**Kick-off: camera dolly for four-rope stadium systems**

We are going to build the dolly that hangs from four ropes above a pitch and carries a remotely aimed broadcast camera. The buyers are hire and rigging companies with their own winches. They move from stadium to stadium, so their crews must be able to change lenses, rebalance and swap batteries at the venue. Plan for ten a year.

Given:
- Four 4 mm aramid ropes, two with an optical fibre inside. No rope pulls more than 920 N. Under load the fibre must not bend tighter than 30 mm radius.
- Box camera, 86 × 104 × 130 mm, with 3/8-16 and 1/4-20 threads in its foot (ISO 1222) and a B4 zoom lens; together 4.3 kg.
- The crews' 14.4 V, 230 Wh V-mount batteries.

Targets:
- Payload 6.5 kg; 30 kg flying mass with the 4.3 kg camera and lens.
- Acceleration of 4.5 m/s² in any direction.
- Ropes slope up from the dolly at 10° to 45°. Their common plane may lean 30° either way; the camera's base stays plumb.
- Endless pan, tilt from 60° up to straight down, roll 50° each way. Each reaches 300°/s within a second.
- Six hours at an average of 110 W, with battery changes that don't lose the picture.
- At most 1.9 m tall with the camera at any angle, and within a 650 mm circle in plan, ropes apart.
- Works in steady rain.
- No single failed part may drop the dolly or its camera.
- A stop button on the dolly, or a lost link, takes power off the motors.

We have our own machining, sheet metal, welding, printing, painting and electronics benches. Outside suppliers cover castings, mouldings, extrusions, laminates, spinning, forging, sewn goods, circuit boards and motion components.

# The design

**What the ropes allow**

The flattest ropes set the ceiling on mass. At 10° and 4.5 m/s² upwards, four ropes at 920 N lift 4 × 920 × sin 10° / 14.3 = 44.7 kg. The 30 kg target is therefore about handling and winch effort, and the hard limit is 44.7 kg.

The harder demand is a plumb base. If I hang everything below a free joint, 4.5 m/s² sideways leans it by atan(4.5/9.81) = 25° and it swings afterwards. If I fix the ropes to the body, it tips with them. So the body is pivoted near its own centre of mass, on two driven axes. With the centre 20 mm below the axes, a 39 kg dolly needs only 39 × 4.5 × 0.02 = 3.5 N m to stay upright.

**Balancing a camera with batteries**

The pivot must sit inside the body, so the body is an open frame, 520 mm wide and 830 mm high, around an eight-sided ring. The camera head, about 11 kg, hangs some 0.6 m below the pivot. Four batteries (5.4 kg) stand 0.62 m above it and supply about half the counter-moment; their chassis, the hood and steel trim weights supply most of the rest. Batteries beside the camera would be simpler to wire, but would need twice their mass as ballast at the top.

The frame is 38.1 × 2 mm square tube in 6061. Seventeen kilograms of lower body at 4.5 m/s², at most 0.6 m down, put 23 N m into each upright: 23,000 / 3,300 mm³ = 7 MPa. Stiffness and room for the harness set the size. I considered welding it. That softens the T6 temper and closes the tubes before the leads are in. Pairs of milled plates screwed inside the corners leave a 22 mm passage between them.

**Rope ends**

A clamp would pinch the fibre, and an eye would bend it too tightly. Each rope instead takes 3⅜ turns round a 64 mm drum, 34 mm to its centre. Even wet, at a friction of 0.06, the turns reduce 920 N to 920 / e^(0.06 × 21.2) = 258 N. A potted conical socket must hold that, with 258 / (π × 7 × 18) = 0.7 MPa on the resin's cone; its grip on the aramid has to be proved by a pull test before release. The fibre runs on through the resin. The drum's cheeks hinge on a fork, and the fork swivels on the hub. The rope's line passes through both axes, so the cheeks are loaded in their own plane. Forks, cheeks, hub and post are 7075; the pins are stainless sleeves in polymer bushes.

**The driven ring**

Each axis has two stations: a stainless stub axle, a 6902 bearing and a 43 mm gearmotor of 3.5 N m. That gives 7 N m against the 3.5 needed. One station has the encoder. The other has a stop plate and a plunger that locks the axis for service. The stops stand at 40° and 45°, and their rubber buffers touch about 4° and 3° earlier. At 45° the ring passes the pan cover by about 6 mm, which sets how far down the lower crossbar must be. Split clamps hold the outer axles on the uprights, and sliding them sets the balance.

**The head: 300°/s in a second**

That is 5.2 rad/s². The moments of inertia below are estimates.

- Pan turns about 0.29 kg m², so it needs 1.5 N m. A flat 0.45 N m motor through a 24:144 tooth belt gives 2.6 after losses. The spindle is hollow, because endless pan needs a slip ring. It runs in two 7005 angular-contact bearings, back to back.
- Tilt turns about 0.15 kg m²: 0.8 N m. A belt drive beside the leg would widen the yoke. A 28 mm motor fits inside the leg and drives a 50:1 right-angle gearbox at its foot, for 3 N m after losses. The gearbox's own output bearing carries about 70 N of the cradle, so it is bought for 200 N.
- Roll needs about 0.1 N m plus imbalance. A frameless motor gives 1.25 N m directly, without backlash. Its bearings stand only 38 mm apart, so the payload's 93 N, 0.24 m ahead, loads the tail bearing with 590 N and the front one with 590 + 93 = 680 N. A 6804 and a 6806 take that: their static ratings are about 2.3 and 2.9 kN.

The tilt axis lies 280 mm below the yoke bridge's underside, because the covered camera's rear corner sweeps about 274 mm.

**Making ten a year**

Nothing here repays a mould or die. Flat pieces are laser-cut, blocks milled from bar, round ones turned, tubes sawn and drilled in jigs. The hood and pan cover are spun from 5052 over mandrels and painted. A laminate would be as light, but needs a mould and hand lay-up. The rain cover is coated fabric in three pieces, joined by two zips and a seam.

**Power and leads**

Two batteries in series make 28.8 V. Two such strings meet through ideal diodes, so either can be changed live. The motors' rail passes two relays in series; the stop button or a lost link drops both, while camera and control stay on. So does a swing sensor on the power board, once the frame tips faster than 30°/s about either level axis. The trunk runs down the right upright and video up the left. Slip ring, hollow spindle, yoke bridge and right leg lead on to a slack loop beside the cradle. The tilt motor has its own loop on the left. Both loops unplug at the legs; only the tilt encoder's lead runs straight through.

**Assembly and service**

Hub and ring come first, then the rope ends and the uprights. The pan unit and battery chassis are built on their crossbars. Leads are laid in the open tubes and the crossbars pushed in. Yoke, cradle, camera and cover follow, then the hood. Two thumb screws free the hood for a battery change.

Without its lens the dolly is top-heavy and has no brakes, so both plungers go in before the lens or camera comes off. Heavier cameras are trimmed on four studs that take five weights each.

**Check against the brief**

- Payload 6.5 kg: to be tested. The sizing above allows it, the tilt gearbox's output bearing included. Flying mass is then about 34 + 2.2 + 10 weights × 0.24 = 38.6 kg, and the flattest ropes pull 795 N at 4.5 m/s² upwards.
- 30 kg with the 4.3 kg camera: missed. I estimate 34 kg. Camera and batteries are 9.7 kg of that, and 4 kg won't come cheaply out of the rest. Will the buyer accept 34 kg plus the wires below? I need the answer before release.
- 4.5 m/s²: gimbal torque is met on paper; the 20 mm offset is an estimate to be tested.
- Fibre bend: met, 34 mm under load.
- Rope slopes: the hinges allow all four to 50° with the hub level. Steep ropes combined with full lean are to be tested.
- Lean 30°: met, 36° before the first buffer touches.
- Pan endless, tilt +90° to −100°, roll ±60°: met. Speeds: torque is sufficient; to be tested.
- Six hours: met, 920 Wh / 110 W = 8.4 h. Live battery change: to be tested.
- Height: met, 1.70 m at the worst tilt. Plan circle: met, about 580 mm.
- Rain: to be tested.
- Single failure: missed in part. Two slack steel wires back up the pins, forks, hub and main bolt, and a washer and circlip back up the pan nut. A lost rope or socket leaves three ropes. At 10° two opposite ones may then have to carry everything: 38.6 × 9.81 / (2 × sin 10°) = 1,090 N each at rest, above the 920 N. How far the dolly drops, and what ropes and winches must stand, has to be settled with the buyer. The ring, frame, outer gimbal axles, pan spindle, yoke, tilt axles, roll shaft and camera bracket have no proven second path. Before release, steel wires must run on from the two slack ones to both crossbars, and from a catch ring, free to turn under the lower one, to yoke, cradle, camera and lens. The slack and snatch loads of all these wires, the first two included, and the catch ring's fit in the 17 mm between crossbar and yoke have to be worked out, and the wires add mass.
- Stop and lost link: provided; to be tested.

Another weak spot: the gimbal stops are sized for motor torque, not for a runaway frame; 14 N m over 90° would put 22 J into them, so past 30° of lean the drives slow the frame down. A faulty drive won't, so the power board has a swing sensor of its own, which drops both relays at 30°/s. With the frame's inertia estimated at 11 kg m² under full payload, that leaves ½ × 11 × 0.52² = 1.5 J. What the stops then have to take is to be tested. The model doesn't yet have the further steel wires and their catch ring.

design.py (build123d, millimetres) builds the pieces and their assembly, and ends with product, the parts list, where each made piece names the folder of its shop programs. Its other words: bodies: what moves as one, the first standing still; joins: how the copies of a body hold; joints: a tree, each at 0 in the pose drawn; after: joints that move first; holds_by: the pair that keeps a setting, or hand, or load; stops: copies that meet at the end of a range; couples: gears, screws, belts and cables; cables: drawn only; order: each copy with the way it comes from, and how far; show: about six seconds of the product at work; stands: false if it is held, hung or bolted down; mounted: what a wall, door or bench holds; slings: cloth or cord fast to two bodies; bends: pressed aside as the other moves; part_of: the larger machine; yearly: how many are made in a year; spec: the ratings, loads, sizes and flows of such a product; drives: what moves each axis; tools: tool points with their payload; unit: two parts of one bought reducer or screw. Part 1 of 4:

FILE: design.py
"""Four-rope stadium camera dolly: rope hub, driven gimbal, frame, battery hood, and a pan, tilt and roll head."""

from collections import defaultdict
from dataclasses import dataclass
from math import acos, asin, cos, degrees, hypot, pi, radians, sin, sqrt, tan

from build123d import *


# ---------------------------------------------------------------- holes and patterns
X, Y, Z = Vector(1, 0, 0), Vector(0, 1, 0), Vector(0, 0, 1)
SIDES = (-1, 1)
ON_FACE = (Align.CENTER, Align.CENTER, Align.MIN)
PITCH = {3: 0.5, 4: 0.7, 5: 0.8, 6: 1, 10: 1.5, 6.35: 25.4 / 20, 9.525: 25.4 / 16}
CLEARANCE = {3: 3.4, 4: 4.5, 5: 5.5, 6: 6.6, 10: 11, 6.35: 6.8, 9.525: 10}
LEAD_IN = 0.5
EDGE_BREAK = 0.3  # on the edges of the tubes and the rims of the spun shells, which are too large to tumble
SLIP = 0.06  # what a pilot, or the shaft in a bonded hub, is smaller than its bore
TIGHT, BOND = 0.01, 0.03  # over a bearing's size: a k6 journal, and a seat that takes retaining compound


@dataclass(frozen=True)
class Drilling:
    at: Vector
    along: Vector
    d: float
    depth: float
    blind: bool = False
    thread: float = 0
    thread_depth: float = 0
    seat: tuple = (0, 0)  # counterbore: diameter, depth
    reamed: bool = False


def plain(points, along, d, depth, **more):
    return [Drilling(Vector(p), along, d, depth, **more) for p in points]


def clear(points, along, m, depth, seat=(0, 0)):
    return plain(points, along, CLEARANCE[m], depth, seat=seat)


def tapped(points, along, m, depth, blind=False):
    return plain(points, along, round(m - PITCH[m], 1), depth + 3 * PITCH[m] * blind, blind=blind, thread=m, thread_depth=depth)


def polar(r, angle, z=0):
    return Vector(r * cos(radians(angle)), r * sin(radians(angle)), z)


def bolt_circle(d, count, z=0, start=45, centre=(0, 0)):
    return [Vector(centre) + polar(d / 2, start + 360 * k / count, z) for k in range(count)]


def corners(w, h, z=0, centre=(0, 0)):
    return [Vector(centre) + Vector(i * w / 2, j * h / 2, z) for i in SIDES for j in SIDES]


def pair(span, z=0, centre=(0, 0)):
    return bolt_circle(span, 2, z, 0, centre)


# ---------------------------------------------------------------- pose and axes
GIMBAL_HEIGHT = 790.4  # puts the lowest point of the rain cover on z = 0
OUTER_ANGLE, INNER_ANGLE, PAN_ANGLE, TILT_ANGLE = -20, 8, 40, -10
OUTER_SWING, INNER_SWING, ROLL_SWING, TILT_UP, TILT_DOWN = 45, 40, 60, 90, -100
ROPE_LINES = {-45: (-4, 17), -135: (-10, 4), 45: (0, 38), 135: (0, 21)}  # bearing of a lug of the hub: swivel and slope of its rope
SWIVEL_SWING, ROPE_SLOPES = 45, (-15, 75)
ROPE_D, ROPE_DRAWN = 4, 620  # the ropes run on to their pulleys and winches
TOP, BOTTOM, YOKE_TOP, TILT_AXIS = 515, -315, -332, -650  # from the gimbal's centre

# ---------------------------------------------------------------- frame
TUBE, TUBE_WALL = 38.1, 2
FRAME_W, FRAME_H, YOKE_W = 520, TOP - BOTTOM, 440
CORNER_CUT, CORNER_SCREWS = 32, (37, 71)
CORNER_LEG, CORNER_T, CORNER_WALL, CORNER_PLAY, CORNER_RELIEF = 82, 6, 3, 0.15, 5.5
CORNER_H = TUBE / 2 - TUBE_WALL - CORNER_PLAY
CORNER_HOLES = tapped([p for s in CORNER_SCREWS for p in ((s, TUBE / 2, CORNER_T), (TUBE / 2, s, CORNER_T))], -Z, 4, CORNER_T)
STRAP_Z, STRAP_W, STRAP_WAIST, STRAP_T = 431, 38, 24, 1.2
GROMMET_D, LEAD_Z = 12, 80
ACCESS_D, TRUNK_D, DRAIN_D = 11.5, 20, 4
CRUSH_D, CRUSH_FLOOR = 14, 5  # a cup, put in from the far wall, that shares a bolt head's load between both walls of a tube
CRUSH = [(26, -1.2, 0), (CRUSH_D - 0.2, 0, TUBE - TUBE_WALL)]
CRUSH_BORE, CRUSH_HOLE = [(10.5, CRUSH[0][1], CRUSH[1][2] - CRUSH_FLOOR)], clear([(0, 0, CRUSH[1][2])], -Z, 6, CRUSH_FLOOR)
CRUSH_GRIP = TUBE_WALL + CRUSH_FLOOR


def corner_holes(length, ends=SIDES):
    return [h for e in ends for s in SIDES for h in clear([(e * (length / 2 - x), s * TUBE / 2, TUBE / 2) for x in CORNER_SCREWS], -s * Y, 4, TUBE_WALL)]


def outer_wall(xs, d):
    return plain([(x, 0, 0) for x in xs], Z, d, TUBE_WALL)


def inner_wall(xs, d):
    return plain([(x, 0, TUBE) for x in xs], -Z, d, TUBE_WALL)


# ---------------------------------------------------------------- gimbal: four like stations, each measured from its axle's flange
GIMBAL_BEARING = (15, 28, 7)  # 6902
AXLE_PILOT, AXLE_FLANGE, AXLE_PCD, AXLE_NECK, AXLE_SHOULDER, AXLE_END = 16, 5, 29, 18, 21, 37.5
AXLE = [(AXLE_PILOT - SLIP, -3, 0), (38, 0, AXLE_FLANGE), (AXLE_NECK, AXLE_FLANGE, AXLE_SHOULDER), (GIMBAL_BEARING[0] - BOND, AXLE_SHOULDER, AXLE_END)]
GEARMOTOR_D, GEARMOTOR_L, GEARMOTOR_PILOT, GEARMOTOR_PCD, GEARMOTOR_SHAFT = 43, 71, 25, 35, 8
GEARMOTOR_TAIL, TAIL_PLAY = (22, 25), 1  # the motor's encoder, which stands free in the bracket that guards it
AXLE_BORE = [(GEARMOTOR_SHAFT, AXLE[0][1], AXLE_END)]
AXLE_KEYWAY, AXLE_KEY_FROM = (3, 5.4), 23  # DIN 6885: width, reach from the axis
AXLE_HOLES = clear(bolt_circle(AXLE_PCD, 4, AXLE_FLANGE), -Z, 4, AXLE_FLANGE)
DROP, BEAM_W, BEAM_T, FOOT_SPAN = 23, 44, 12.7, 34  # the axes lie DROP above the ring
PILLOW_AT, PILLOW_T, BRACKET_T, POD_L, POD_BORE, POD_WALL = 20, 20, 10, 54, 37, 4
MOTOR_AT = PILLOW_AT + PILLOW_T
MOTOR_END = MOTOR_AT + GEARMOTOR_L + GEARMOTOR_TAIL[1]
BRACKET_AT = MOTOR_AT + GEARMOTOR_L + TAIL_PLAY
POD_AT = BRACKET_AT + BRACKET_T
PILLOW_BORE, PILLOW_SEAT = GIMBAL_BEARING[1] - 2 * TIGHT, AXLE_SHOULDER + GIMBAL_BEARING[2] - PILLOW_AT
FEET = (PILLOW_AT + PILLOW_T / 2, BRACKET_AT + BRACKET_T / 2)
DRIVE, DRIVE_SPAN, DRIVE_SOCKET = (26, 24, 12), 18, (11, 9, 1.5)
DRIVE_HOLES = clear(pair(DRIVE_SPAN, DRIVE[2]), -Z, 3, DRIVE[2])
PILLOW_HOLES = tapped(pair(FOOT_SPAN, PILLOW_T / 2, (0, -DROP)), Y, 5, 9.5, True)
PILLOW_MOTOR = clear(bolt_circle(GEARMOTOR_PCD, 4, 0, 0), Z, 4, PILLOW_T)
GEARMOTOR_HOLES = tapped(bolt_circle(GEARMOTOR_PCD, 4, 0, 0), Z, 4, 9, True)  # in the output face of a 42 mm planetary gearhead
BRACKET_FEET = tapped(pair(FOOT_SPAN, BRACKET_T / 2, (0, -DROP)), Y, 5, 9.5, True)
BRACKET_WAY = GEARMOTOR_TAIL[0] + TAIL_PLAY
POD_FEET = tapped(pair(FOOT_SPAN, POD_L / 2, (0, -DROP)), Y, 4, 8.5, True)
POD_HOLES = tapped(pair(DRIVE_SPAN, POD_L), -Z, 3, POD_WALL) + plain([(0, (DRAIN_D - POD_BORE) / 2 + 0.5, POD_L)], -Z, DRAIN_D, POD_WALL)
POD_WAY_Z = 20
POD_WAYS = [h for s in SIDES for h in plain([(s * BEAM_W / 2, -2, POD_WAY_Z)], -s * X, GROMMET_D, 7)]
ENCODER_D, ENCODER_T, ENCODER_SPAN, ENCODER_HUB = 52, 8, 44, 4
ENCODER_HOLES = clear(pair(ENCODER_SPAN, ENCODER_T), -Z, 3, ENCODER_T)
GIMBAL_ENCODER_HOLES = clear(bolt_circle(GEARMOTOR_PCD, 4, ENCODER_T), -Z, 4, ENCODER_T)

# Each axis has its encoder at one station, and at the other a stop plate and a plunger that locks it upright for service
STOP_T, STOP_HUB, STOP_HORN, OUTER_LEVER, INNER_LEVER = 4.76, 40, 12, 30, 21
GIMBAL_BUFFER = (5, STOP_HORN + 3, 7)  # lands on the ring some degrees before the horn does
LOCK_R, LOCK_EAR, LOCK_THREAD, LOCK_PIN, LOCK_NOSE, LOCK_STROKE = 30, 16, (10, 1), 6, 28, 7
STOP_HOLES = clear(bolt_circle(AXLE_PCD, 4, STOP_T), -Z, 4, STOP_T) + plain([(0, LOCK_R, STOP_T)], -Z, LOCK_PIN + 0.5, STOP_T)


def stop_horns(swing, lever):
    """The buffers' holes in the two horns, which meet the ring at the ends of the swing."""
    tip = polar(DROP - STOP_HORN / 2, swing - 90) + polar(lever, swing)
    return tapped([(s * tip.X, tip.Y, STOP_T) for s in SIDES], -Z, 5, STOP_T)


OUTER_HORNS, INNER_HORNS = stop_horns(OUTER_SWING, OUTER_LEVER), stop_horns(INNER_SWING, INNER_LEVER)

CLAMP_X, CLAMP_W, CLAMP_H, CLAMP_WAIST, CLAMP_EAR = 212, 64, 74, 47, 14
CLAMP_FLOOR = FRAME_W / 2 - TUBE - CLAMP_X
CLAMP_T, CLAMP_GAP, CAP_T, CLAMP_CHANNEL = 37.5, 1, 15.5, TUBE + 0.4
CAP_FLOOR = CLAMP_FLOOR + TUBE - CLAMP_T - CLAMP_GAP
CLAMP_SCREWS = (51, 60)
CLAMP_EARS = tapped(corners(*CLAMP_SCREWS, CLAMP_T), -Z, 5, 11, True)
CLAMP_HOLES = tapped(bolt_circle(AXLE_PCD, 4), Z, 4, CLAMP_FLOOR) + plain([(0, 0, 0)], Z, AXLE_PILOT, CLAMP_FLOOR, reamed=True)
CAP_HOLES = clear(corners(*CLAMP_SCREWS, CAP_T), -Z, 5, CAP_T, (9.5, 5))

RING_X, RING_Y, RING_H, RING_BAR, RING_TAB = 206, 238, 25.4, 16, 12
RING_PLATE_T, RING_PLATE_L, RING_SCREWS, RING_RECESS, END_SPAN = 12.7, 144, (36, 51), (10.5, 5.5), 16
RING_PINS, RING_PIN_D, RING_PIN_IN = (27.5, 60), 5, (7, 5)  # spring pins carry the bending of each joint: places, diameter, length in bar and plate
RING_IN_X, RING_IN_Y = RING_X - RING_PLATE_T, RING_Y - RING_PLATE_T
RING_PLATE_ENDS = clear([(s * x, 0, RING_PLATE_T) for s in SIDES for x in RING_SCREWS], -Z, 5, RING_PLATE_T, (0, RING_RECESS[1]))
RING_PLATE_MIDDLE = clear(pair(END_SPAN, RING_PLATE_T, (0, (RING_H - BEAM_T) / 2)), -Z, 5, RING_PLATE_T, (9.5, RING_RECESS[1]))
RING_BAR_HOLES = tapped([(x, RING_IN_Y, 0) for x in RING_SCREWS], -Y, 5, RING_TAB) + tapped([(RING_IN_X, y, 0) for y in RING_SCREWS], -X, 5, RING_TAB)
RING_BAR_PINS = (plain([(x, RING_IN_Y, 0) for x in RING_PINS], -Y, RING_PIN_D, RING_PIN_IN[0], blind=True)
                 + plain([(RING_IN_X, y, 0) for y in RING_PINS], -X, RING_PIN_D, RING_PIN_IN[0], blind=True))
RING_PLATE_PINS = plain([(s * x, 0, 0) for s in SIDES for x in RING_PINS], Z, RING_PIN_D, RING_PIN_IN[1] + 0.5, blind=True)
CARDAN_L, CARDAN_W, POST_SPIGOT, POST_BOLT = 120, 30, 16, 10
DIAMOND, CAP_THREAD = (100, 150), (36, 1.5)
CROSS_FEET = clear([p for f in FEET for p in corners(FOOT_SPAN, CARDAN_L + 2 * f)], Z, 5, BEAM_T)
CROSS_POD_FEET = clear(corners(FOOT_SPAN, CARDAN_L + 2 * POD_AT + POD_L), Z, 4, BEAM_T)
BOND_X, BOND_D = 38, 3  # where the two safety wires pass through the cross member, and their diameter
CROSS_EYES = plain(pair(2 * BOND_X), Z, 8, BEAM_T)
CROSS_ENDS = [h for s in SIDES for h in tapped(pair(END_SPAN, BEAM_T / 2, (0, s * RING_IN_Y)), -s * Y, 5, 11, True)]
ARM_FROM = CLAMP_X - RING_IN_X
ARM_FEET = clear([p for f in FEET for p in pair(FOOT_SPAN, 0, (0, f))], Z, 5, BEAM_T)
ARM_END = tapped(pair(END_SPAN, BEAM_T / 2, (0, ARM_FROM)), Y, 5, 11, True)
MOTOR_POCKET, MOTOR_POCKET_AT = (28, 64, 8), (MOTOR_AT + BRACKET_AT) / 2
RED_CAP_D, RED_CAP_H, RED_CAP_R, RED_CAP_NECK, RED_CAP_RELIEF = 52, 30, 21, 9, (33.5, -3, 0)
RED_CAP_BORE = [(28, -RED_CAP_NECK, 16)]

# ---------------------------------------------------------------- rope hub and winding terminations
# Each rope ends on a universal joint: a fork swivels on a lug of the hub, and the cheeks hinge on the fork.
PIN_D, PIN_L, PIN_BOLT = 10, 20, 6.2  # each pin is a sleeve, which an M6 bolt clamps between the ears
PIN, PIN_BORE = [(PIN_D - 0.05, 0, PIN_L)], [(PIN_BOLT, 0, PIN_L)]
BUSH_D, BUSH_L, BUSH_FLANGE = 12, 6, (18, 1)  # ISO 3547
POST_H, POST_D, HUB_T, HUB_LUG, SWIVEL_R = 27, 28, PIN_L - 2 * BUSH_FLANGE[1] - 0.2, 21, 26
POST = [(POST_SPIGOT - SLIP, -5, 0), (POST_D, 0, POST_H), (POST_SPIGOT - SLIP, POST_H, POST_H + 5)]
POST_BORE = [(CLEARANCE[POST_BOLT], -5, POST_H + 5)]
SPIGOT_SEAT, POST_PIN, POST_PIN_SPAN = 6, (3, 16), 22  # two spring pins in each face clock the hub and take the pan's reaction
POST_BOLT_L, POST_BOLT_PIN = 100, 91  # a fifth pin crosses the bolt above its nut
HUB_Z = CARDAN_W / 2 + POST_H


def post_pins(z, along, start=90):
    return plain(bolt_circle(POST_PIN_SPAN, 2, z, start), along, POST_PIN[0], POST_PIN[1] / 2 + 0.5, blind=True)


POST_PINS, CARDAN_PINS, HUB_PINS = post_pins(0, Z) + post_pins(POST_H, -Z), post_pins(CARDAN_W / 2, -Z), post_pins(0, Z, 45)
CARDAN_BOLT = clear([(0, 0, -CARDAN_W / 2)], Z, POST_BOLT, CARDAN_W)
CARDAN_ENDS = [h for s in SIDES for h in tapped([(p.X, s * CARDAN_L / 2, p.Y) for p in bolt_circle(AXLE_PCD, 4)], -s * Y, 4, 9, True)
               + plain([(0, s * CARDAN_L / 2, 0)], -s * Y, AXLE_PILOT, 36, blind=True, reamed=True)]
HUB_BOLT = clear([(0, 0, HUB_T)], -Z, POST_BOLT, HUB_T)
HUB_EYES = plain(bolt_circle(2 * SWIVEL_R, 4, HUB_T, 0), -Z, BUSH_D, HUB_T, reamed=True)
PLATE = 3.04  # sheet of the cheeks, bases and small plates
DRUM_D, DRUM_W, DRUM_SPIGOT, DRUM_PCD, CHEEK_D, EYE_D = 64, PIN_L, 51, 58, 77, 22
WRAP_R, WRAP_EIGHTHS, WRAP_PITCH = (DRUM_D + ROPE_D) / 2, 27, ROPE_D + 0.05
DRUM_AT, ROPE_ENTRY = (70, WRAP_R), -5.8  # the rope's line runs through hinge and swivel, so that it leaves 2.2 clear of the nearer cheek
FORK_L, FORK_EAR, FORK_H, FORK_THROAT = 22, 18, PIN_L + 8, 12
FORK_BOLT = plain([(0, 0, FORK_H / 2)], -Z, PIN_BOLT, FORK_H)
FORK_EYE = plain([(FORK_L, ROPE_ENTRY - HUB_T / 2, 0)], Y, BUSH_D, HUB_T, reamed=True)
# The rope's end is spread and potted in a cone, which bears on the jaw; its optical fibre runs on through the resin unpinched
JAW, JAW_SPAN = (24, 10, DRUM_W), 16
JAW_AT = Pos(*DRUM_AT) * Rot(0, 0, 90 - 45 * WRAP_EIGHTHS) * Pos(-WRAP_R, 38)
TAIL_D, TAIL_CONE = 11, (5, 9, 18)  # the socket; its cone's small end, large end and length
TAIL_NECK = (7, -JAW[1] / 2 - 0.2, JAW[1] / 2)
TAIL = [(TAIL_D, TAIL_NECK[1] - 3, TAIL_NECK[2] + TAIL_CONE[2])]
TAIL_Z = (DRUM_W - TAIL_D) / 2 - 0.1
JAW_GROOVE = (TAIL_NECK[0] + 0.1, (DRUM_W + TAIL_NECK[0]) / 2 - TAIL_Z)
CHEEK_WINDOWS = [(20, 1, 7), (31, 2, 8), (42, 3, 8)]
DRUM = [(DRUM_SPIGOT, -DRUM_W / 2 - 3, -DRUM_W / 2), (DRUM_D, -DRUM_W / 2, DRUM_W / 2), (DRUM_SPIGOT, DRUM_W / 2, DRUM_W / 2 + 3)]
DRUM_BORE = [(48, DRUM[0][1], DRUM[-1][2])]
DRUM_HOLES = tapped(bolt_circle(DRUM_PCD, 3, DRUM_W / 2, 90), -Z, 3, DRUM_W)
CHEEK_SCREWS = clear(bolt_circle(DRUM_PCD, 3, PLATE, 90, DRUM_AT), -Z, 3, PLATE)
CHEEK_BOLTS = clear([(JAW_AT * Pos(p)).position for p in pair(JAW_SPAN, PLATE)], -Z, 4, PLATE)
CHEEK_EYE = plain([(0, 0, PLATE)], -Z, PIN_BOLT, PLATE)
JAW_HOLES = clear(pair(JAW_SPAN, JAW[2]), -Z, 4, JAW[2])

# ---------------------------------------------------------------- hood and pan dome
TAPER, SPUN, CROWN_FLAT, NOTCH_W = 5, 1.21, 80, TUBE + 1
HOOD, HOOD_RIM = (346, 274, 42, 300), TOP - 12  # rim diameter, height, shoulder radius, crown radius
DOME, DOME_RIM = (336, 122, 36, 220), BOTTOM + 5
HOOD_NOTCH, DOME_NOTCH = TOP - HOOD_RIM + 0.5, BOTTOM + TUBE - DOME_RIM + 0.5
HOOD_FLOOR, PAN_FLOOR = TOP + PLATE, BOTTOM + TUBE + PLATE
LUG, LUG_FOOT = (28, 12.7, 19.05), 21
OUTWARD = Vector(cos(radians(TAPER)), 0, sin(radians(TAPER)))
LUG_HOLES = tapped([(0, 0, LUG[2] / 2)], -OUTWARD, 4, 11, True) + tapped([(-LUG_FOOT, 0, 0)], Z, 4, 11, True)


def lug_radius(shell, rise):
    """Where a lug's face stands when its edges touch the shell, its foot rise above the rim."""
    r = shell[0] / 2 - (rise + LUG[2] / 2) * tan(radians(TAPER)) - SPUN / cos(radians(TAPER))
    return sqrt(r * r - LUG[1] ** 2 / 4)


def shell_holes(shell, rise, bearings):
    mouth = Vector(hypot(lug_radius(shell, rise), LUG[1] / 2), 0, rise + LUG[2] / 2) + OUTWARD * SPUN
    return [h for a in bearings for h in clear([mouth.rotate(Axis.Z, a)], -OUTWARD.rotate(Axis.Z, a), 4, SPUN)]


HOOD_LUG_R, DOME_LUG_R = lug_radius(HOOD, HOOD_FLOOR - HOOD_RIM), lug_radius(DOME, PAN_FLOOR - DOME_RIM)
HOOD_HOLES, DOME_HOLES = shell_holes(HOOD, HOOD_FLOOR - HOOD_RIM, (90, 270)), shell_holes(DOME, PAN_FLOOR - DOME_RIM, (0, 180))

HOOD_BASE_D, HOOD_BOLTS, HOOD_WAY_X = 334, (-150, -20, 20, 150), 48
TOWER, WALL_W, WALL_H, WALL_T, WALL_BEND, WALL_FLANGE, FLANGE_HOLE = 65, 84, 185, 1.9, 2, 22, 14
CLINCH_D, CLINCH_SPAN, WALL_WINDOW = 5.4, 60, (44, 64)
V_PLATE, V_PLATE_Z, V_PLATE_SCREWS, BATTERY = (80, 130, 14), 98, (50, 96), (96, 160, 56)
WALL_SCREWS = clear([(p.X, -WALL_T, V_PLATE_Z + p.Y) for p in corners(*V_PLATE_SCREWS)], Y, 4, WALL_T)
WALL_CLINCHES = plain(pair(CLINCH_SPAN, WALL_T, (0, FLANGE_HOLE)), -Z, CLINCH_D, WALL_T) + plain([(0, -FLANGE_HOLE, WALL_H - WALL_T)], Z, CLINCH_D, WALL_T)
V_PLATE_HOLES = tapped(corners(*V_PLATE_SCREWS), Z, 4, 8, True)
CONVERTER, CONVERTER_AT, CONVERTER_SPAN = (84, 34, 140), (0, 40), 60
CONVERTER_HOLES = tapped(pair(CONVERTER_SPAN), Z, 4, 8, True)
WEIGHT_AT, WEIGHT_T, WEIGHTS = corners(170, 170), 16, (2, 0, 2, 0)  # each stud takes five; ten more balance the rated payload
STUD_L, STUD_UNDER = 100, 12
WEIGHT, WEIGHT_BORE = [(50, 0, WEIGHT_T)], [(CLEARANCE[6], 0, WEIGHT_T)]
SWITCH_THREAD, MAIN_SWITCH_AT, BUTTON_THREAD, STOP_AT = (12, 1), (-66, -128), (16, 1), (-66, 128)
COUPLER_THREAD, COUPLER_AT, COUPLER_ENDS, FIBRE_PLUG_L = (8, 0.75), [(128, 84), (138, 66)], (-9, 15), 30  # FC fibre connectors
FIBRE_BEND, COIL_SIDE, COIL_PITCH, COIL_TURNS, COIL_Z = 20, 42, 12, 2, 236  # a coiled stretch in each fibre tail, behind the upright, gives way over the ranges of gimbal and rope
SHUNT, SHUNT_AT, SHUNT_SPAN = (84, 34, 24), (0, -38), 60
SHUNT_HOLES = tapped(pair(SHUNT_SPAN), Z, 4, 8, True)
LANYARD_BEARING, LANYARD_EYES = 67, (158, 146)
HOOD_EYE = shell_holes(HOOD, -3.5, [LANYARD_BEARING])
DECK, DECK_CUT, DECK_WINDOW, BOARD_T, STANDOFF_H = 122, 20, 80, 1.6, 6
POWER_BOARD, POWER_SCREWS, CONTROL_BOARD, CONTROL_SCREWS = (120, 116), (96, 92), (72, 44), (64, 36)
POWER_SOCKETS = {"string 1": (-52, 24), "string 2": (2, -50), "switch": (-30, -50), "stop": (-30, 38), "remote": (-30, 28), "shunt": (53, -28),
                 "trunk": (28, -50), "converter": (-28, 50), "gimbal 1": (4, 50), "gimbal 2": (28, 50)}
CONTROL_SOCKETS = {"bus 1": (18, 16), "bus 2": (-18, 16), "bus 3": (18, -16), "encoder": (0, 16), "lens": (-19, -16)}
HOOD_BASE_BOLTS = clear([(x, 0, PLATE) for x in HOOD_BOLTS], -Z, 6, PLATE)
HOOD_BASE_WALLS = clear([p.rotate(Axis.Z, a) for a in range(0, 360, 90) for p in pair(CLINCH_SPAN, 0, (0, TOWER + FLANGE_HOLE))], Z, 4, PLATE)
HOOD_BASE_UNITS = clear(pair(CONVERTER_SPAN, 0, CONVERTER_AT) + pair(SHUNT_SPAN, 0, SHUNT_AT), Z, 4, PLATE)
HOOD_BASE_LUGS = clear([(0, s * (HOOD_LUG_R - LUG_FOOT), 0) for s in SIDES], Z, 4, PLATE)
HOOD_BASE_STUD = clear(WEIGHT_AT, Z, 6, PLATE)
HOOD_BASE_WAYS = (plain(pair(2 * HOOD_WAY_X), Z, TRUNK_D, PLATE) + plain([MAIN_SWITCH_AT], Z, SWITCH_THREAD[0] + 0.3, PLATE) + plain([STOP_AT], Z, BUTTON_THREAD[0] + 0.3, PLATE)
                  + plain(COUPLER_AT, Z, COUPLER_THREAD[0] + 0.3, PLATE) + clear([polar(r, LANYARD_BEARING) for r in LANYARD_EYES], Z, 4, PLATE))
DECK_SCREWS = clear(bolt_circle(2 * (TOWER - FLANGE_HOLE), 4, PLATE, 0), -Z, 4, PLATE)
DECK_STANDOFFS = tapped(corners(*POWER_SCREWS, PLATE), -Z, 3, PLATE)

# ---------------------------------------------------------------- pan drive, heights from the top of its base: all of this
PAN_BASE_D, PAN_BEARING, PAN_SPACER, PAN_PCD, PAN_FLANGE, PAN_SPIGOT, PAN_WAY_X = 316, (25, 47, 12), 5, 72, 12, 56, 105
PAN_STACK = 2 * PAN_BEARING[2] + PAN_SPACER
PAN_HOUSING = [(PAN_SPIGOT, -2.5, 0), (86, 0, PAN_FLANGE), (58, PAN_FLANGE, 33)]
PAN_HOUSING_BORE = [(42, -2.5, 0), (PAN_BEARING[1], 0, 33)]
PAN_GROOVE = (49.5, PAN_STACK, PAN_STACK + 1.85)  # DIN 472
PAN_HOUSING_HOLES = tapped(bolt_circle(PAN_PCD, 4, 0, 0), Z, 6, PAN_FLANGE)
SPACER, SPACER_BORE = [(PAN_BEARING[1] - 0.2, 0, PAN_SPACER)], [(42, 0, PAN_SPACER)]  # ground together with the inner spacer to one length within 0.002; the bearings stand back to back
INNER_SPACER, INNER_SPACER_BORE = [(31, 0, PAN_SPACER)], [(PAN_BEARING[0] + 0.1, 0, PAN_SPACER)]  # lets the nut be drawn tight on the matched bearings
BELT_PITCH, BELT_LINE, BELT_W, BELT_BACK, GROOVE_W, GROOVE_DEPTH = 3, 0.38, 9, 1.3, 1.9, 1.2  # 3 mm GT
PULLEY_TEETH, PINION_TEETH, BELT_CENTRES, PULLEY_FROM, PULLEY_TO = 144, 24, 100, 34, 46  # seven teeth of the pinion are in mesh
PULLEY_D, PINION_D = (n * BELT_PITCH / pi - 2 * BELT_LINE for n in (PULLEY_TEETH, PINION_TEETH))
PULLEY = [(33, PAN_STACK, PULLEY_FROM), (PULLEY_D, PULLEY_FROM, PULLEY_TO)]
PULLEY_BORE, PULLEY_KEYWAY, PULLEY_WINDOWS = [(PAN_BEARING[0], PAN_STACK, PULLEY_TO)], (6, 14.2), (84, 6, 32)
SADDLE, SADDLE_WEB, SADDLE_CUT, YOKE_PCD, YOKE_SPIGOT, YOKE_WAY = (92, 78), 6, 14, 70, 50, 20
SPINDLE_FOOT, SPINDLE_FLANGE, SPINDLE_NECK, SPINDLE_TOP = YOKE_TOP + SADDLE_WEB - PAN_FLOOR, 9, 30, 67.5
SPINDLE_THREAD, SPINDLE_RELIEF, ENCODER_SHAFT = (PAN_BEARING[0], 1.5, 45.5, 55.5), (22.7, 42.5, 45.5), 20
SPINDLE = [(YOKE_SPIGOT - SLIP, SPINDLE_FOOT - 2.5, SPINDLE_FOOT), (82, SPINDLE_FOOT, SPINDLE_FOOT + SPINDLE_FLANGE), (SPINDLE_NECK, SPINDLE_FOOT + SPINDLE_FLANGE, 0),
           (PAN_BEARING[0], 0, SPINDLE_THREAD[3]), (ENCODER_SHAFT, SPINDLE_THREAD[3], SPINDLE_TOP)]
SPINDLE_BORE = [(17, SPINDLE[0][1], SPINDLE_TOP)]
CATCH_WASHER = (ENCODER_SHAFT + 0.1, 28, 2)  # DIN 988; with its circlip it keeps the nut on, and carries the head if the thread strips
SPINDLE_GROOVE = (19, SPINDLE_THREAD[3] + CATCH_WASHER[2], SPINDLE_THREAD[3] + CATCH_WASHER[2] + 1.3)  # DIN 471
SPINDLE_HOLES = tapped(bolt_circle(YOKE_PCD, 6, SPINDLE_FOOT, 0), Z, 6, SPINDLE_FLANGE)
KEY, KEY_Z, KEY_FLOOR = (12, 6, 4), 36, 10  # DIN 6885-3 A
PAN_MOTOR, PAN_MOTOR_PCD, PAN_MOTOR_SHAFT, TENSION_SLOT = (90, 28), 70, 8, 4
PAN_MOTOR_HOLES = tapped(bolt_circle(PAN_MOTOR_PCD, 4), Z, 4, 10, True)
PILLAR_D, PILLAR_H, PILLARS = 9.525, 68, [(-74, 35), (74, 35), (0, -80)]
PILLAR_HOLES = tapped([(0, 0, 0)], Z, 4, 11, True) + tapped([(0, 0, PILLAR_H)], -Z, 4, 11, True)
SLIP_RING_D, SLIP_RING_L, SLIP_RING_SPAN, SLIP_RING_FLANGE, SLIP_ROTOR = 15.5, 46, 26, 3, (12, 10)
ROTOR_SLEEVE = (SLIP_ROTOR[0] - 0.3, SPINDLE_BORE[0][0] + 0.3, 8)  # soft: it turns the rotor, takes up run-out and pulls out with it
SLIP_RING_HOLES = clear(bolt_circle(SLIP_RING_SPAN, 2, SLIP_RING_FLANGE, 90), -Z, 3, SLIP_RING_FLANGE)
SPIDER_SCREWS = clear([(*p, PLATE) for p in PILLARS], -Z, 4, PLATE)
SPIDER_HOLES = tapped(pair(ENCODER_SPAN, PLATE) + bolt_circle(SLIP_RING_SPAN, 2, PLATE, 90), -Z, 3, PLATE)
PAN_BOARD_AT, PAN_DRIVE_AT = (0, -116), (98, 72)
PAN_BASE_HOUSING = clear(bolt_circle(PAN_PCD, 4, 0, 0), Z, 6, PLATE)
PAN_BASE_LUGS = clear(pair(2 * (DOME_LUG_R - LUG_FOOT)), Z, 4, PLATE)
PAN_BASE_PILLARS = clear(PILLARS, Z, 4, PLATE)
PAN_BASE_MOTOR = clear(bolt_circle(PAN_MOTOR_PCD, 4, 0, 45, (0, BELT_CENTRES)), Z, 4, PLATE)
PAN_BASE_WAYS = plain(pair(2 * PAN_WAY_X), Z, TRUNK_D, PLATE) + plain([(0, 0)], Z, PAN_SPIGOT + 0.3, PLATE)
PAN_BASE_TAPPED = tapped(corners(*CONTROL_SCREWS, PLATE, PAN_BOARD_AT) + pair(DRIVE_SPAN, PLATE, PAN_DRIVE_AT), -Z, 3, PLATE)
SADDLE_H = SADDLE_WEB + TUBE
SADDLE_CHEEKS = clear([p for p in bolt_circle(YOKE_PCD, 6, -SADDLE_H, 0) if abs(p.Y) > 1], Z, 6, SADDLE_H, (11, TUBE - TUBE_WALL))
SADDLE_HOLES = clear(pair(YOKE_PCD), -Z, 6, SADDLE_WEB)
SADDLE_RECESS, SADDLE_WAY = 3, 24

# ---------------------------------------------------------------- yoke and tilt
GEARBOX, GEARBOX_W, GEARBOX_SHAFT, GEARBOX_SCREWS, TILT_RATIO = 50, 40, 12, 25, 50
LEG_L, LEG_X = YOKE_TOP - TILT_AXIS - GEARBOX / 2, (YOKE_W - TUBE) / 2
PLUG_W, PLUG_L, PLUG_SCREWS, PLUG_BORE = TUBE - 2 * TUBE_WALL - 2 * CORNER_PLAY, 24, (6, 18), 12
LEG_THREAD, LEG_SOCKETS, LEG_SOCKET_X, LEG_SOCKET_L, LEG_PLUG_L = (12, 1), (58, 80), 7, 9, 38  # M12 connectors: heights over the tilt axis, offset, lengths
SOCKET_FLANGE, SOCKET_TAIL = (14, 2), (10, 6)  # what an M12 socket has behind its panel: flange with seal, and potted solder cups
SOCKET_PITCH, SOCKET_BACK = LEG_SOCKETS[1] - LEG_SOCKETS[0], TUBE_WALL + SOCKET_FLANGE[1] + SOCKET_TAIL[1]
SOCKET_HOLE, SOCKET_SEAT, SOCKET_WAY = LEG_THREAD[0] + 0.2, SOCKET_FLANGE[0] + 0.5, SOCKET_FLANGE[0] + 2
SOCKET_BLOCK_W, SOCKET_BLOCK_H, SOCKET_BLOCK_SPAN = 19, 18, 12  # holds the drive leg's sockets off the tilt motor, so that their leads have room to turn
SOCKET_BLOCK_WAYS = plain(pair(SOCKET_PITCH), Z, SOCKET_HOLE, SOCKET_BLOCK_H, seat=(SOCKET_SEAT, SOCKET_BLOCK_H - TUBE_WALL))
SOCKET_BLOCK_SCREWS = clear(bolt_circle(SOCKET_BLOCK_SPAN, 2, SOCKET_BLOCK_H, 90), -Z, 3, SOCKET_BLOCK_H)
TILT_MOTOR, TILT_MOTOR_SPAN, TILT_MOTOR_SHAFT = (28, 64), 21, 5
PLUG_SIDES = [h for s in SIDES for h in tapped([(0, s * PLUG_W / 2, z) for z in PLUG_SCREWS], -s * Y, 4, 7, True)]
PLUG_GEARBOX = clear(corners(GEARBOX_SCREWS, GEARBOX_SCREWS, PLUG_L), -Z, 3, PLUG_L)
PLUG_MOTOR = clear(pair(TILT_MOTOR_SPAN), Z, 3, PLUG_L, (6.2, 13))
PLUG_PILOT = plain([(0, 0, 0)], Z, PLUG_BORE, PLUG_L, reamed=True)
GEARBOX_HOLES = tapped(corners(GEARBOX_SCREWS, GEARBOX_SCREWS, GEARBOX / 2), -Z, 3, 8, True)
TILT_MOTOR_HOLES = tapped(pair(TILT_MOTOR_SPAN), Z, 3, 7, True)
CRADLE_IN, THICK_PLATE = 132, 7.94
CRADLE_OUT = CRADLE_IN + THICK_PLATE
TILT_BEARING, TILT_SEAL, TILT_PILOT, TILT_FLANGE, TILT_PCD, TILT_BOSS = (20, 37, 9), (25, 32, 4), 20, (42, 6), 34, 25  # 6904
TILT_FOOT = [(TILT_PILOT - SLIP, -3, 0), (TILT_FLANGE[0], 0, TILT_FLANGE[1])]
TILT_HUB_L, TILT_HUB_KEYWAY = 37.5, (4, 7.8)  # DIN 6885
TILT_HUB = [*TILT_FOOT, (TILT_BOSS, TILT_FLANGE[1], TILT_HUB_L)]
TILT_HUB_BORE = [(16.5, -3, 13), (GEARBOX_SHAFT, 13, TILT_HUB_L)]
TILT_FLANGE_HOLES = tapped(bolt_circle(TILT_PCD, 4), Z, 4, TILT_FLANGE[1])
TILT_HUB_SET = tapped([(-TILT_BOSS / 2, 0, 28)], X, 4, (TILT_BOSS - GEARBOX_SHAFT) / 2)
IDLER_END, IDLER_DRUM = YOKE_W / 2 - CRADLE_OUT, 21
IDLER_AXLE = [TILT_FOOT[0], (TILT_FLANGE[0], 0, IDLER_DRUM), (TILT_BOSS, IDLER_DRUM, IDLER_END - TILT_BEARING[2]), (TILT_BEARING[0] + TIGHT, IDLER_END - TILT_BEARING[2], IDLER_END)]
IDLER_AXLE_BORE = [(16, -3, 56)]
IDLER_FLANGE_HOLES = tapped(bolt_circle(TILT_PCD, 4), Z, 4, IDLER_DRUM)
BUFFER, TILT_BUFFER, TILT_BUFFER_R = (6, 18, 20), (10, 26, 20), 40  # the stops of roll and tilt
TILT_STOP_HOLES = clear(bolt_circle(TILT_PCD, 4, THICK_PLATE), -Z, 4, THICK_PLATE)
IDLER_BUFFER = tapped([(0, TILT_BUFFER_R, (TUBE - PLUG_W) / 2)], Z, TILT_BUFFER[0], 20, True)
IDLER_D, RETAINER_PCD, RETAINER_BORE, END_CAP_D, END_CAP_PCD = 60, 49, 32, 25, 14
IDLER_AXLE_HOLES = tapped(bolt_circle(END_CAP_PCD, 6, IDLER_END, 0), -Z, 3, 6, True)
IDLER_RETAINER = tapped(bolt_circle(RETAINER_PCD, 4, TUBE), -Z, 4, 8, True)
IDLER_ENCODER = tapped(pair(ENCODER_SPAN), Z, 3, 9, True)
IDLER_SIDES = [h for s in SIDES for h in tapped([(s * PLUG_W / 2, GEARBOX / 2 + y, TUBE / 2) for y in PLUG_SCREWS], -s * X, 4, 8, True)]
RETAINER_HOLES = clear(bolt_circle(RETAINER_PCD, 4, PLATE), -Z, 4, PLATE)
END_CAP_HOLES = clear(bolt_circle(END_CAP_PCD, 6, PLATE, 0), -Z, 3, PLATE)

UPRIGHT_SCREWS, CROSSBAR_SCREWS, BRIDGE_SCREWS, LEG_SCREWS = corner_holes(FRAME_H), corner_holes(FRAME_W), corner_holes(YOKE_W), corner_holes(LEG_L, [1])
LEG_FOOT_SCREWS = [h for s in SIDES for h in clear([(x - LEG_L / 2, s * TUBE / 2, TUBE / 2) for x in PLUG_SCREWS], -s * Y, 4, TUBE_WALL)]
LEG_AXIS = -(LEG_L + GEARBOX) / 2
LEG_WAYS = {s: plain([(LEG_AXIS + z, s * TUBE / 2, TUBE / 2 - LEG_SOCKET_X) for z in LEG_SOCKETS], -s * Y, d, TUBE_WALL) for s, d in zip(SIDES, (SOCKET_HOLE, SOCKET_WAY))}
LEG_BLOCK_AT = LEG_WAYS[1][0].at + X * SOCKET_PITCH / 2
LEG_BLOCK_HOLES = tapped([LEG_BLOCK_AT + s * Z * SOCKET_BLOCK_SPAN / 2 for s in SIDES], -Y, 3, TUBE_WALL)
LEG_DRAIN, LEG_BUFFER = inner_wall([PLUG_L + DRAIN_D / 2 - LEG_L / 2], DRAIN_D), inner_wall([LEG_AXIS + TILT_BUFFER_R], CLEARANCE[TILT_BUFFER[0]])
IDLER_DRAIN = plain([LEG_DRAIN[0].at + Y * TILT_BUFFER[1] / 2], -Z, DRAIN_D, TUBE_WALL)  # beside the buffer
UPRIGHT_WAY = inner_wall([LEAD_Z - (TOP + BOTTOM) / 2], GROMMET_D)
TOP_BAR_HOLES = outer_wall(HOOD_BOLTS, CLEARANCE[6]) + inner_wall(HOOD_BOLTS, CRUSH_D) + outer_wall([-HOOD_WAY_X, HOOD_WAY_X], TRUNK_D)
PAN_BOLTS, DOME_LUG_BOLTS, YOKE_BOLTS = ([-x, x] for x in (PAN_PCD / 2, DOME_LUG_R - LUG_FOOT, YOKE_PCD / 2))
SPINDLE_WAY = SPINDLE_NECK + 1.5
BOTTOM_BAR_HOLES = (inner_wall(PAN_BOLTS, CLEARANCE[6]) + outer_wall(PAN_BOLTS, CRUSH_D) + inner_wall(DOME_LUG_BOLTS, CLEARANCE[4]) + outer_wall(DOME_LUG_BOLTS, ACCESS_D)
                    + inner_wall([-PAN_WAY_X, PAN_WAY_X], TRUNK_D))
BRIDGE_HOLES = outer_wall(YOKE_BOLTS, CLEARANCE[6]) + inner_wall(YOKE_BOLTS, CRUSH_D) + outer_wall([0], YOKE_WAY)

# ---------------------------------------------------------------- cradle, roll drive and camera, y along the lens: all of this
BEAM_FRONT, REAR_T, REAR_H, REAR_BOSS, REAR_SPAN = -212, 12, 48, 92, 36
BEAM_BACK = BEAM_FRONT - REAR_T
AHEAD = 45  # roll drive and camera are measured from the lens mount, which stands so far before the tilt axis that the cradle balances
ROD_AT, ROD_D, CRADLE_WEB = (-112, 90), 12.7, 13
ROLL_FRONT, ROLL_REAR, ROLL_SPIGOT, ROLL_RECESS, ROLL_PCD, ROLL_LIP = (30, 42, 7), (20, 32, 7), 74, 2, 84, 38  # 6806, 6804
STATOR, ROTOR, ROTOR_AT = (69, 42, 26), (41, 30, 20), 23
ROLL_END, ROLL_WALL, ROLL_FLANGE_T, ROLL_WAY = 38, 29, 4, (0, -29.5)
ROLL_HOUSING = [(ROLL_SPIGOT - SLIP, -1.8, 0), (REAR_BOSS, 0, ROLL_FLANGE_T), (76, ROLL_FLANGE_T, ROLL_END)]
ROLL_HOUSING_BORE = [(STATOR[0], -1.8, STATOR[2] + 1), (66, STATOR[2] + 1, ROLL_WALL), (ROLL_REAR[1] + BOND, ROLL_WALL, ROLL_WALL + ROLL_REAR[2]), (28, ROLL_WALL + ROLL_REAR[2], ROLL_END)]
ROLL_HOUSING_SCREWS = clear(bolt_circle(ROLL_PCD, 4, ROLL_FLANGE_T), -Z, 4, ROLL_FLANGE_T)
ROLL_HOUSING_HOLES = tapped(pair(ENCODER_SPAN, ROLL_END), -Z, 3, ROLL_END - ROLL_WALL) + plain([(*ROLL_WAY, ROLL_END)], -Z, 6.5, ROLL_END - ROLL_WALL)
ROLL_FACE, ROLL_FLANGE, ROLL_FLANGE_PCD, ROLL_PILOT = BEAM_FRONT + 7, (54, 6), 44, 20
ROLL_REACH = ROLL_FACE - BEAM_BACK
ROLL_SHOULDER = ROLL_REACH - ROLL_RECESS - ROLL_FRONT[2]
ROLL_SHAFT = [(ROLL_PILOT - SLIP, -3, 0), (ROLL_FLANGE[0], 0, ROLL_FLANGE[1]), (33.5, ROLL_FLANGE[1], ROLL_SHOULDER), (ROLL_FRONT[0] + TIGHT, ROLL_SHOULDER, 45),
              (23, 45, ROLL_REACH + ROLL_WALL), (ROLL_REAR[0] + TIGHT, ROLL_REACH + ROLL_WALL, ROLL_REACH + ROLL_END + ENCODER_T)]
ROLL_SHAFT_BORE = [(16, -3, ROLL_SHAFT[-1][2])]
ROLL_GROOVE = (28.6, ROLL_REACH - ROLL_RECESS, ROLL_REACH - ROLL_RECESS + 1.6)  # DIN 471
ROLL_SHAFT_HOLES = tapped(bolt_circle(ROLL_FLANGE_PCD, 6, 0, 0), Z, 4, ROLL_FLANGE[1])
SHELF_W, BACK_T = 64, 12.7
ROLL_BUFFER = polar((SHELF_W + BUFFER[1]) / 2, ROLL_SWING) + polar(50, ROLL_SWING - 90)  # where the back plate's edge meets it
REAR_BUFFERS = tapped([(s * ROLL_BUFFER.X, ROLL_BUFFER.Y, 0) for s in SIDES], Z, 6, REAR_T)
HEAD_BOARD_X, HEAD_DRIVES_X, SUPPLY_AT, SUPPLY, SUPPLY_SPAN = 84, (-68, -104), (107, 6), (42, 22, 12), 32
SUPPLY_HOLES = clear(pair(SUPPLY_SPAN, SUPPLY[2]), -Z, 3, SUPPLY[2])
REAR_HOLES = (tapped(bolt_circle(ROLL_PCD, 4, REAR_T), -Z, 4, REAR_T) + tapped(corners(*CONTROL_SCREWS, REAR_T, (HEAD_BOARD_X, 0)), -Z, 3, REAR_T)
              + tapped([p for x in HEAD_DRIVES_X for p in pair(DRIVE_SPAN, REAR_T, (x, 0))] + pair(SUPPLY_SPAN, REAR_T, SUPPLY_AT), -Z, 3, REAR_T))
REAR_ENDS = [h for s in SIDES for h in tapped([(s * CRADLE_IN, y * REAR_SPAN / 2, REAR_T / 2) for y in SIDES], -s * X, 5, 9.5, True)]
ROD_HOLES = [h for s in SIDES for h in tapped([(s * CRADLE_IN, 0, 0)], -s * X, 5, 11, True)]
SIDE_AXLE = clear(bolt_circle(TILT_PCD, 4, THICK_PLATE), -Z, 4, THICK_PLATE)
SIDE_PILOT = plain([(0, 0, THICK_PLATE)], -Z, TILT_PILOT, THICK_PLATE, reamed=True)
SIDE_SCREWS = clear([(*ROD_AT, THICK_PLATE)] + [(AHEAD + BEAM_FRONT - REAR_T / 2, s * REAR_SPAN / 2, THICK_PLATE) for s in SIDES], -Z, 5, THICK_PLATE)
CAMERA, MOUNT_D, LENS_L, LENS_D, ZOOM_D = (86, 130, 104), 42, 198, 84, 74  # 2/3-inch box camera with a B4 bayonet
SHADE, SHADE_RIM, BARREL_L, GLASS_AT = (146, 128, 25), 12, 170, 160
SLIDE, SLIDE_Y, SLIDE_SCREWS, SLIDE_TRAVEL = (50, 120, 8), -60, (36, 80), (-45, 20)  # back for the heaviest lens, forward for the lightest
SLIDE_Z, SLIDE_ASIDE, TONGUE_W = -CAMERA[2] / 2 - SLIDE[2], 6, 30  # the camera shifts sideways on the plate to balance roll
SUPPORT_Y, SUPPORT_PAD, SUPPORT_L = 85, (18, 5), 25
SHELF_T, SHELF_RIB, SHELF_END, HEEL, KEEL = 6, 3, 12, (14, 28), (4, 24, 2)  # two keels: thickness, depth at the heel and at the end

SHELF_Z, SHELF_FROM = SLIDE_Z - SHELF_T, ROLL_FACE + BACK_T
SHELF_POCKET_R, SHELF_BED = 7, (SHELF_T, SHELF_FROM + HEEL[0] + 10, SLIDE[0] + 0.2, SHELF_RIB)  # floor, rear end, width, depth
SHELF_HOLLOW = (0, SHELF_FROM + HEEL[0], SHELF_W - 2 * KEEL[0], -KEEL[1])
HEEL_SCREWS = corners(44, 38, 0, (0, (HEEL[1] - KEEL[1]) / 2))
CAMERA_SCREWS, CAMERA_SEAT, CAMERA_PROUD = {9.525: (-40, 17), 6.35: (-80, 13)}, 4, 4.5  # 3/8-16 and 1/4-20 UNC to ISO 1222: place and recess; its depth; what stands proud
CAMERA_HOLES = [h for m, (y, _) in CAMERA_SCREWS.items() for h in tapped([(0, y, -CAMERA[2] / 2)], Z, m, 7, True)]
SLIDE_CAMERA = [h for m, (y, seat) in CAMERA_SCREWS.items() for h in clear([(0, y, 0)], Z, m, SLIDE[2], (seat, CAMERA_SEAT))]
SLIDE_HOLES = tapped(corners(*SLIDE_SCREWS, 0, (0, SLIDE_Y)), Z, 5, SLIDE[2]) + tapped([(0, SUPPORT_Y)], Z, 6, SLIDE[2])
SHELF_SLOTS = clear(corners(*SLIDE_SCREWS, 0, (0, SLIDE_Y)), Z, 5, SHELF_T)
SHELF_HOLES = tapped([(p.X, SHELF_FROM, p.Y) for p in HEEL_SCREWS], Y, 5, 9.5, True)
BACK_SHELF = clear([(p.X, SHELF_Z + p.Y, 0) for p in HEEL_SCREWS], Z, 5, BACK_T)
BACK_SHAFT = clear(bolt_circle(ROLL_FLANGE_PCD, 6, BACK_T, 0), -Z, 4, BACK_T, (8, 4.5))
BACK_PILOT = plain([(0, 0, BACK_T)], -Z, ROLL_PILOT, BACK_T, reamed=True)

# Its inside, in rows: y, half width, top, bottom, upper radius, lower radius, depth of the pleats, hanging point
CLOTH, PLEATS, ZIP = 0.6, (0, 0.2, 1, 0, 0.6, 0.1, 0.9, 0, 0.7, 0.3), (14, 1.4)
SEAM = [(s * ZIP[0] / 2, 152, 106, -118, 12, 44, 0, 22) for s in SIDES]
BAG = [SEAM[0], (-60, 149, 102, -113, 12, 44, 2.5, 3), (-120, 146, 100, -108, 10, 44, 4, 0), (-185, 144, 68, -104, 26, 44, 5, 0),
       (-235, 128, 34, -94, 40, 40, 9, 0), (-262, 96, 10, -72, 34, 28, 4, 0)]
COLLAR = [SEAM[1], (27, 146, 94, -106, 44, 60, 2, 8), (47, 116, 82, -94, 66, 72, 6, 0), (66, 83, 73, -86, 62, 66, 2, 0)]
SLEEVE = [COLLAR[-1], (120, 79, 69, -82, 50, 54, 4, 0), (180, 76, 66, -77, 34, 36, 4, 0),
          (AHEAD + LENS_L - SHADE_RIM, SHADE[0] / 2 + 0.5, SHADE[1] / 2 + 0.5, -SHADE[1] / 2 - 0.5, 16, 16, 0, 0)]
AXLE_WAYS = [h for s, d in zip(SIDES, (TILT_BOSS, TILT_FLANGE[0])) for h in plain([(s * 165, 0, 0)], -s * X, d, 25)]
BAG_WAYS = [h for s, d in zip(SIDES, (14, 20)) for h in plain([(s * 160, -45, -52)], -s * X, d, 20)]
BAG_DRAINS = plain([(0, -16, -150)], Z, DRAIN_D, 25) + plain([(0, -268, -60)], Y, DRAIN_D, 10)  # at its lowest points, level and tilted up


# ================================================================ features
def cylinder(at, along, d, depth, before=0.0):
    return Solid.make_cylinder(d / 2, depth + before, Plane(Vector(at) - along * before, z_dir=along))


def drill(*lists):
    """Cuts holes into the part that is being built."""
    for h in (h for holes in lists for h in holes):
        past = 0 if h.blind else 0.6
        tool = cylinder(h.at, h.along, h.d, h.depth + past, 0.6)
        if h.thread:
            tool += cylinder(h.at, h.along, h.thread, h.thread_depth + past, 0.6)
        if h.seat[0]:
            tool += cylinder(h.at, h.along, *h.seat, 0.6)
        add(tool, mode=Mode.SUBTRACT)


def seat(at, along, d, depth):
    """Cuts a bore with its lead-in."""
    add(cylinder(at, along, d, depth) + Solid.make_cone(d / 2 + LEAD_IN, d / 2, LEAD_IN, Plane(at, z_dir=along)), mode=Mode.SUBTRACT)


def profile(steps, inside=False, open_ends=(True, True)):
    """(radius, z) along turned steps (diameter, from, to), with a chamfer on each edge that stands out."""
    way, points = -1 if inside else 1, []
    for k, (d, z0, z1) in enumerate(steps):
        first = way * (d - steps[k - 1][0]) > 2 if k else open_ends[0]
        last = way * (d - steps[k + 1][0]) > 2 if k + 1 < len(steps) else open_ends[1]
        points += [(d / 2 - way * LEAD_IN, z0), (d / 2, z0 + LEAD_IN)] if first else [(d / 2, z0)]
        points += [(d / 2, z1 - LEAD_IN), (d / 2 - way * LEAD_IN, z1)] if last else [(d / 2, z1)]
    return points


def half_section(steps, bore=()):
    z0, z1 = steps[0][1], steps[-1][2]
    inner = [(0, z0), (0, z1)]
    if bore:
        low, high = bore[0][1] == z0, bore[-1][2] == z1
        inner = [(0, z0), (0, bore[0][1])] * (not low) + profile(bore, True, (low, high)) + [(0, bore[-1][2]), (0, z1)] * (not high)
    return section_of(profile(steps) + inner[::-1])


def section_of(points):
    return Face(Wire.make_polygon([(r, 0, z) for r, z in points]))


def band(inner, outer, z0, z1):
    return section_of([(inner / 2, z0), (outer / 2, z0), (outer / 2, z1), (inner / 2, z1)])


def keyway(size, z0, z1):
    add(Solid.make_box(size[1], size[0], z1 - z0, Plane((0, -size[0] / 2, z0))), mode=Mode.SUBTRACT)


def outline(points):
    """A flat face through (x, y) or (x, y, corner radius), counter-clockwise."""
    face = Face(Wire.make_polygon([p[:2] for p in points]))
    for x, y, radius in (p for p in points if len(p) == 3):
        face = face.fillet_2d(radius, [face.vertices().sort_by_distance((x, y, 0))[0]])
    return face


def tube_blank(length, both_ends=True):
    """Square tube along x, its outer wall on z = 0, mitred and cut back for the frame's chamfered corners."""
    end = [(length / 2 - CORNER_CUT, 0), (length / 2 - CORNER_CUT / 2, CORNER_CUT / 2), (length / 2 - TUBE, TUBE)]
    start = [(-x, z) for x, z in end[::-1]] if both_ends else [(-length / 2, TUBE), (-length / 2, 0)]
    with BuildPart() as tube:
        extrude(Plane.XZ * outline(end + start), TUBE / 2, both=True)
        with Locations((0, 0, TUBE / 2)):
            Box(length + 2, TUBE - 2 * TUBE_WALL, TUBE - 2 * TUBE_WALL, mode=Mode.SUBTRACT)
    return tube.part


def arch():
    """Outline of the blocks that stand on the gimbal's beams."""
    with BuildSketch() as sketch:
        Circle(BEAM_W / 2)
        Rectangle(BEAM_W, DROP, align=(Align.CENTER, Align.MAX))
    return sketch.sketch


def shell_line(rim, height, shoulder, crown, inset=0.0):
    """Meridian of a spun shell, from the rim to the axis."""
    a, centre = radians(TAPER), Vector(CROWN_FLAT / 2, height - crown)
    b = a + acos((rim / 2 * cos(a) - shoulder - centre.dot(Vector(cos(a), sin(a)))) / (crown - shoulder))
    knee = centre + Vector(cos(b), sin(b)) * (crown - shoulder)

    def arc(middle, r, start, end):
        return Edge.make_three_point_arc(*(middle + Vector(cos(t), sin(t)) * (r - inset) for t in (start, (start + end) / 2, end)))

    bend, top = arc(knee, shoulder, a, b), arc(centre, crown, b, pi / 2)
    return [Edge.make_line((rim / 2 - inset / cos(a), 0), bend @ 0), bend, top, Edge.make_line(top @ 1, (0, height - inset))]


def shell_section(shell):
    outer, inner = shell_line(*shell), shell_line(*shell, SPUN)
    return Plane.XZ * Face(Wire([*outer, *inner, Edge.make_line(outer[0] @ 0, inner[0] @ 0), Edge.make_line(outer[-1] @ 1, inner[-1] @ 1)]))


def pleated(y, half, top, bottom, r_top, r_bottom, pleat, point, grow=0.0):
    """A section of the rain cover: a rounded rectangle whose pleats wander sideways along the lens."""
    middle, high, count, points = (top + bottom) / 2, (top - bottom) / 2 + grow, 4 * len(PLEATS), []
    for k in range(count):
        t = pi / 4 + 2 * pi * k / count
        t += 0.3 * sin(y / 120) * cos(2 * t) ** 2
        dx, dz = (half + grow) * sin(t), high * cos(t)
        r = (r_top if dz > 0 else r_bottom) + grow
        reach, cx, cz = 1 / max(abs(sin(t)), abs(cos(t))), half + grow - r, high - r
        if abs(dx) * reach > cx and abs(dz) * reach > cz:
            a, b = dx * dx + dz * dz, abs(dx) * cx + abs(dz) * cz
            reach = (b + sqrt(b * b - a * (cx * cx + cz * cz - r * r))) / a
        reach += pleat * PLEATS[k % len(PLEATS)] / hypot(dx, dz)
        hang = point * max(0, 1 - abs(k - 3 * count / 8) / 1.6)
        points.append((dx * reach, y, middle + dz * reach - hang))
    return Face(Wire.make_polygon(points))


def cover_sections(rows, grow=0.0):
    return [pleated(*row, grow) for row in rows]


# ================================================================ made pieces: frame
def make_upright():
    with BuildPart() as piece:
        add(tube_blank(FRAME_H))
        drill(UPRIGHT_SCREWS, UPRIGHT_WAY)
    return piece.part


def make_top_crossbar():
    with BuildPart() as piece:
        add(tube_blank(FRAME_W))
        drill(CROSSBAR_SCREWS, TOP_BAR_HOLES)
    return piece.part


def make_bottom_crossbar():
    with BuildPart() as piece:
        add(tube_blank(FRAME_W))
        Cylinder(SPINDLE_WAY / 2, TUBE, align=ON_FACE, mode=Mode.SUBTRACT)
        drill(CROSSBAR_SCREWS, BOTTOM_BAR_HOLES)
    return piece.part


def make_corner_plate():
    """Two of them face each other inside a corner; the harness runs between them, and their walls close the chamfer."""
    near, far = TUBE_WALL + CORNER_PLAY, TUBE - TUBE_WALL - CORNER_PLAY
    cut, wall = CORNER_CUT - near, CORNER_CUT - near + CORNER_WALL * sqrt(2)
    with BuildPart() as piece:
        extrude(outline([(cut, near), (CORNER_LEG, near, 3), (CORNER_LEG, far, 3), (far, far), (far, CORNER_LEG, 3), (near, CORNER_LEG, 3), (near, cut)]), CORNER_T)
        extrude(outline([(cut, near), (wall, near), (near, wall), (near, cut)]), CORNER_H)
        with Locations((TUBE, TUBE)):
            Cylinder(CORNER_RELIEF, CORNER_T, align=ON_FACE, mode=Mode.SUBTRACT)
        drill(CORNER_HOLES)
    return piece.part


def make_crush_sleeve():
    with BuildPart() as piece:
        revolve(half_section(CRUSH, CRUSH_BORE), Axis.Z)
        drill(CRUSH_HOLE)
    return piece.part


def clamp_outline():
    w, h, waist, ear = CLAMP_W / 2, CLAMP_H / 2, CLAMP_WAIST / 2, CLAMP_H / 2 - CLAMP_EAR
    side = [(w, -h, 2), (w, -ear, 1.5), (waist, -ear, 6.5), (waist, ear, 6.5), (w, ear, 1.5), (w, h, 2)]
    return outline(side + [(-x, -y, r) for x, y, r in side])


def make_pivot_clamp():
    with BuildPart() as piece:
        extrude(clamp_outline(), CLAMP_T)
        with Locations((0, 0, CLAMP_FLOOR)):
            Box(CLAMP_CHANNEL, CLAMP_H, CLAMP_T, align=ON_FACE, mode=Mode.SUBTRACT)
        drill(CLAMP_EARS, CLAMP_HOLES)
    return piece.part


def make_clamp_cap():
    with BuildPart() as piece:
        extrude(clamp_outline(), CAP_T)
        Box(CLAMP_CHANNEL, CLAMP_H, CAP_FLOOR, align=ON_FACE, mode=Mode.SUBTRACT)
        drill(CAP_HOLES)
    return piece.part


# ================================================================ made pieces: gimbal and rope hub
def make_gimbal_axle():
    with BuildPart() as piece:
        revolve(half_section(AXLE, AXLE_BORE), Axis.Z)
        keyway(AXLE_KEYWAY, *AXLE_BORE[0][1:])
        drill(AXLE_HOLES)
    return piece.part
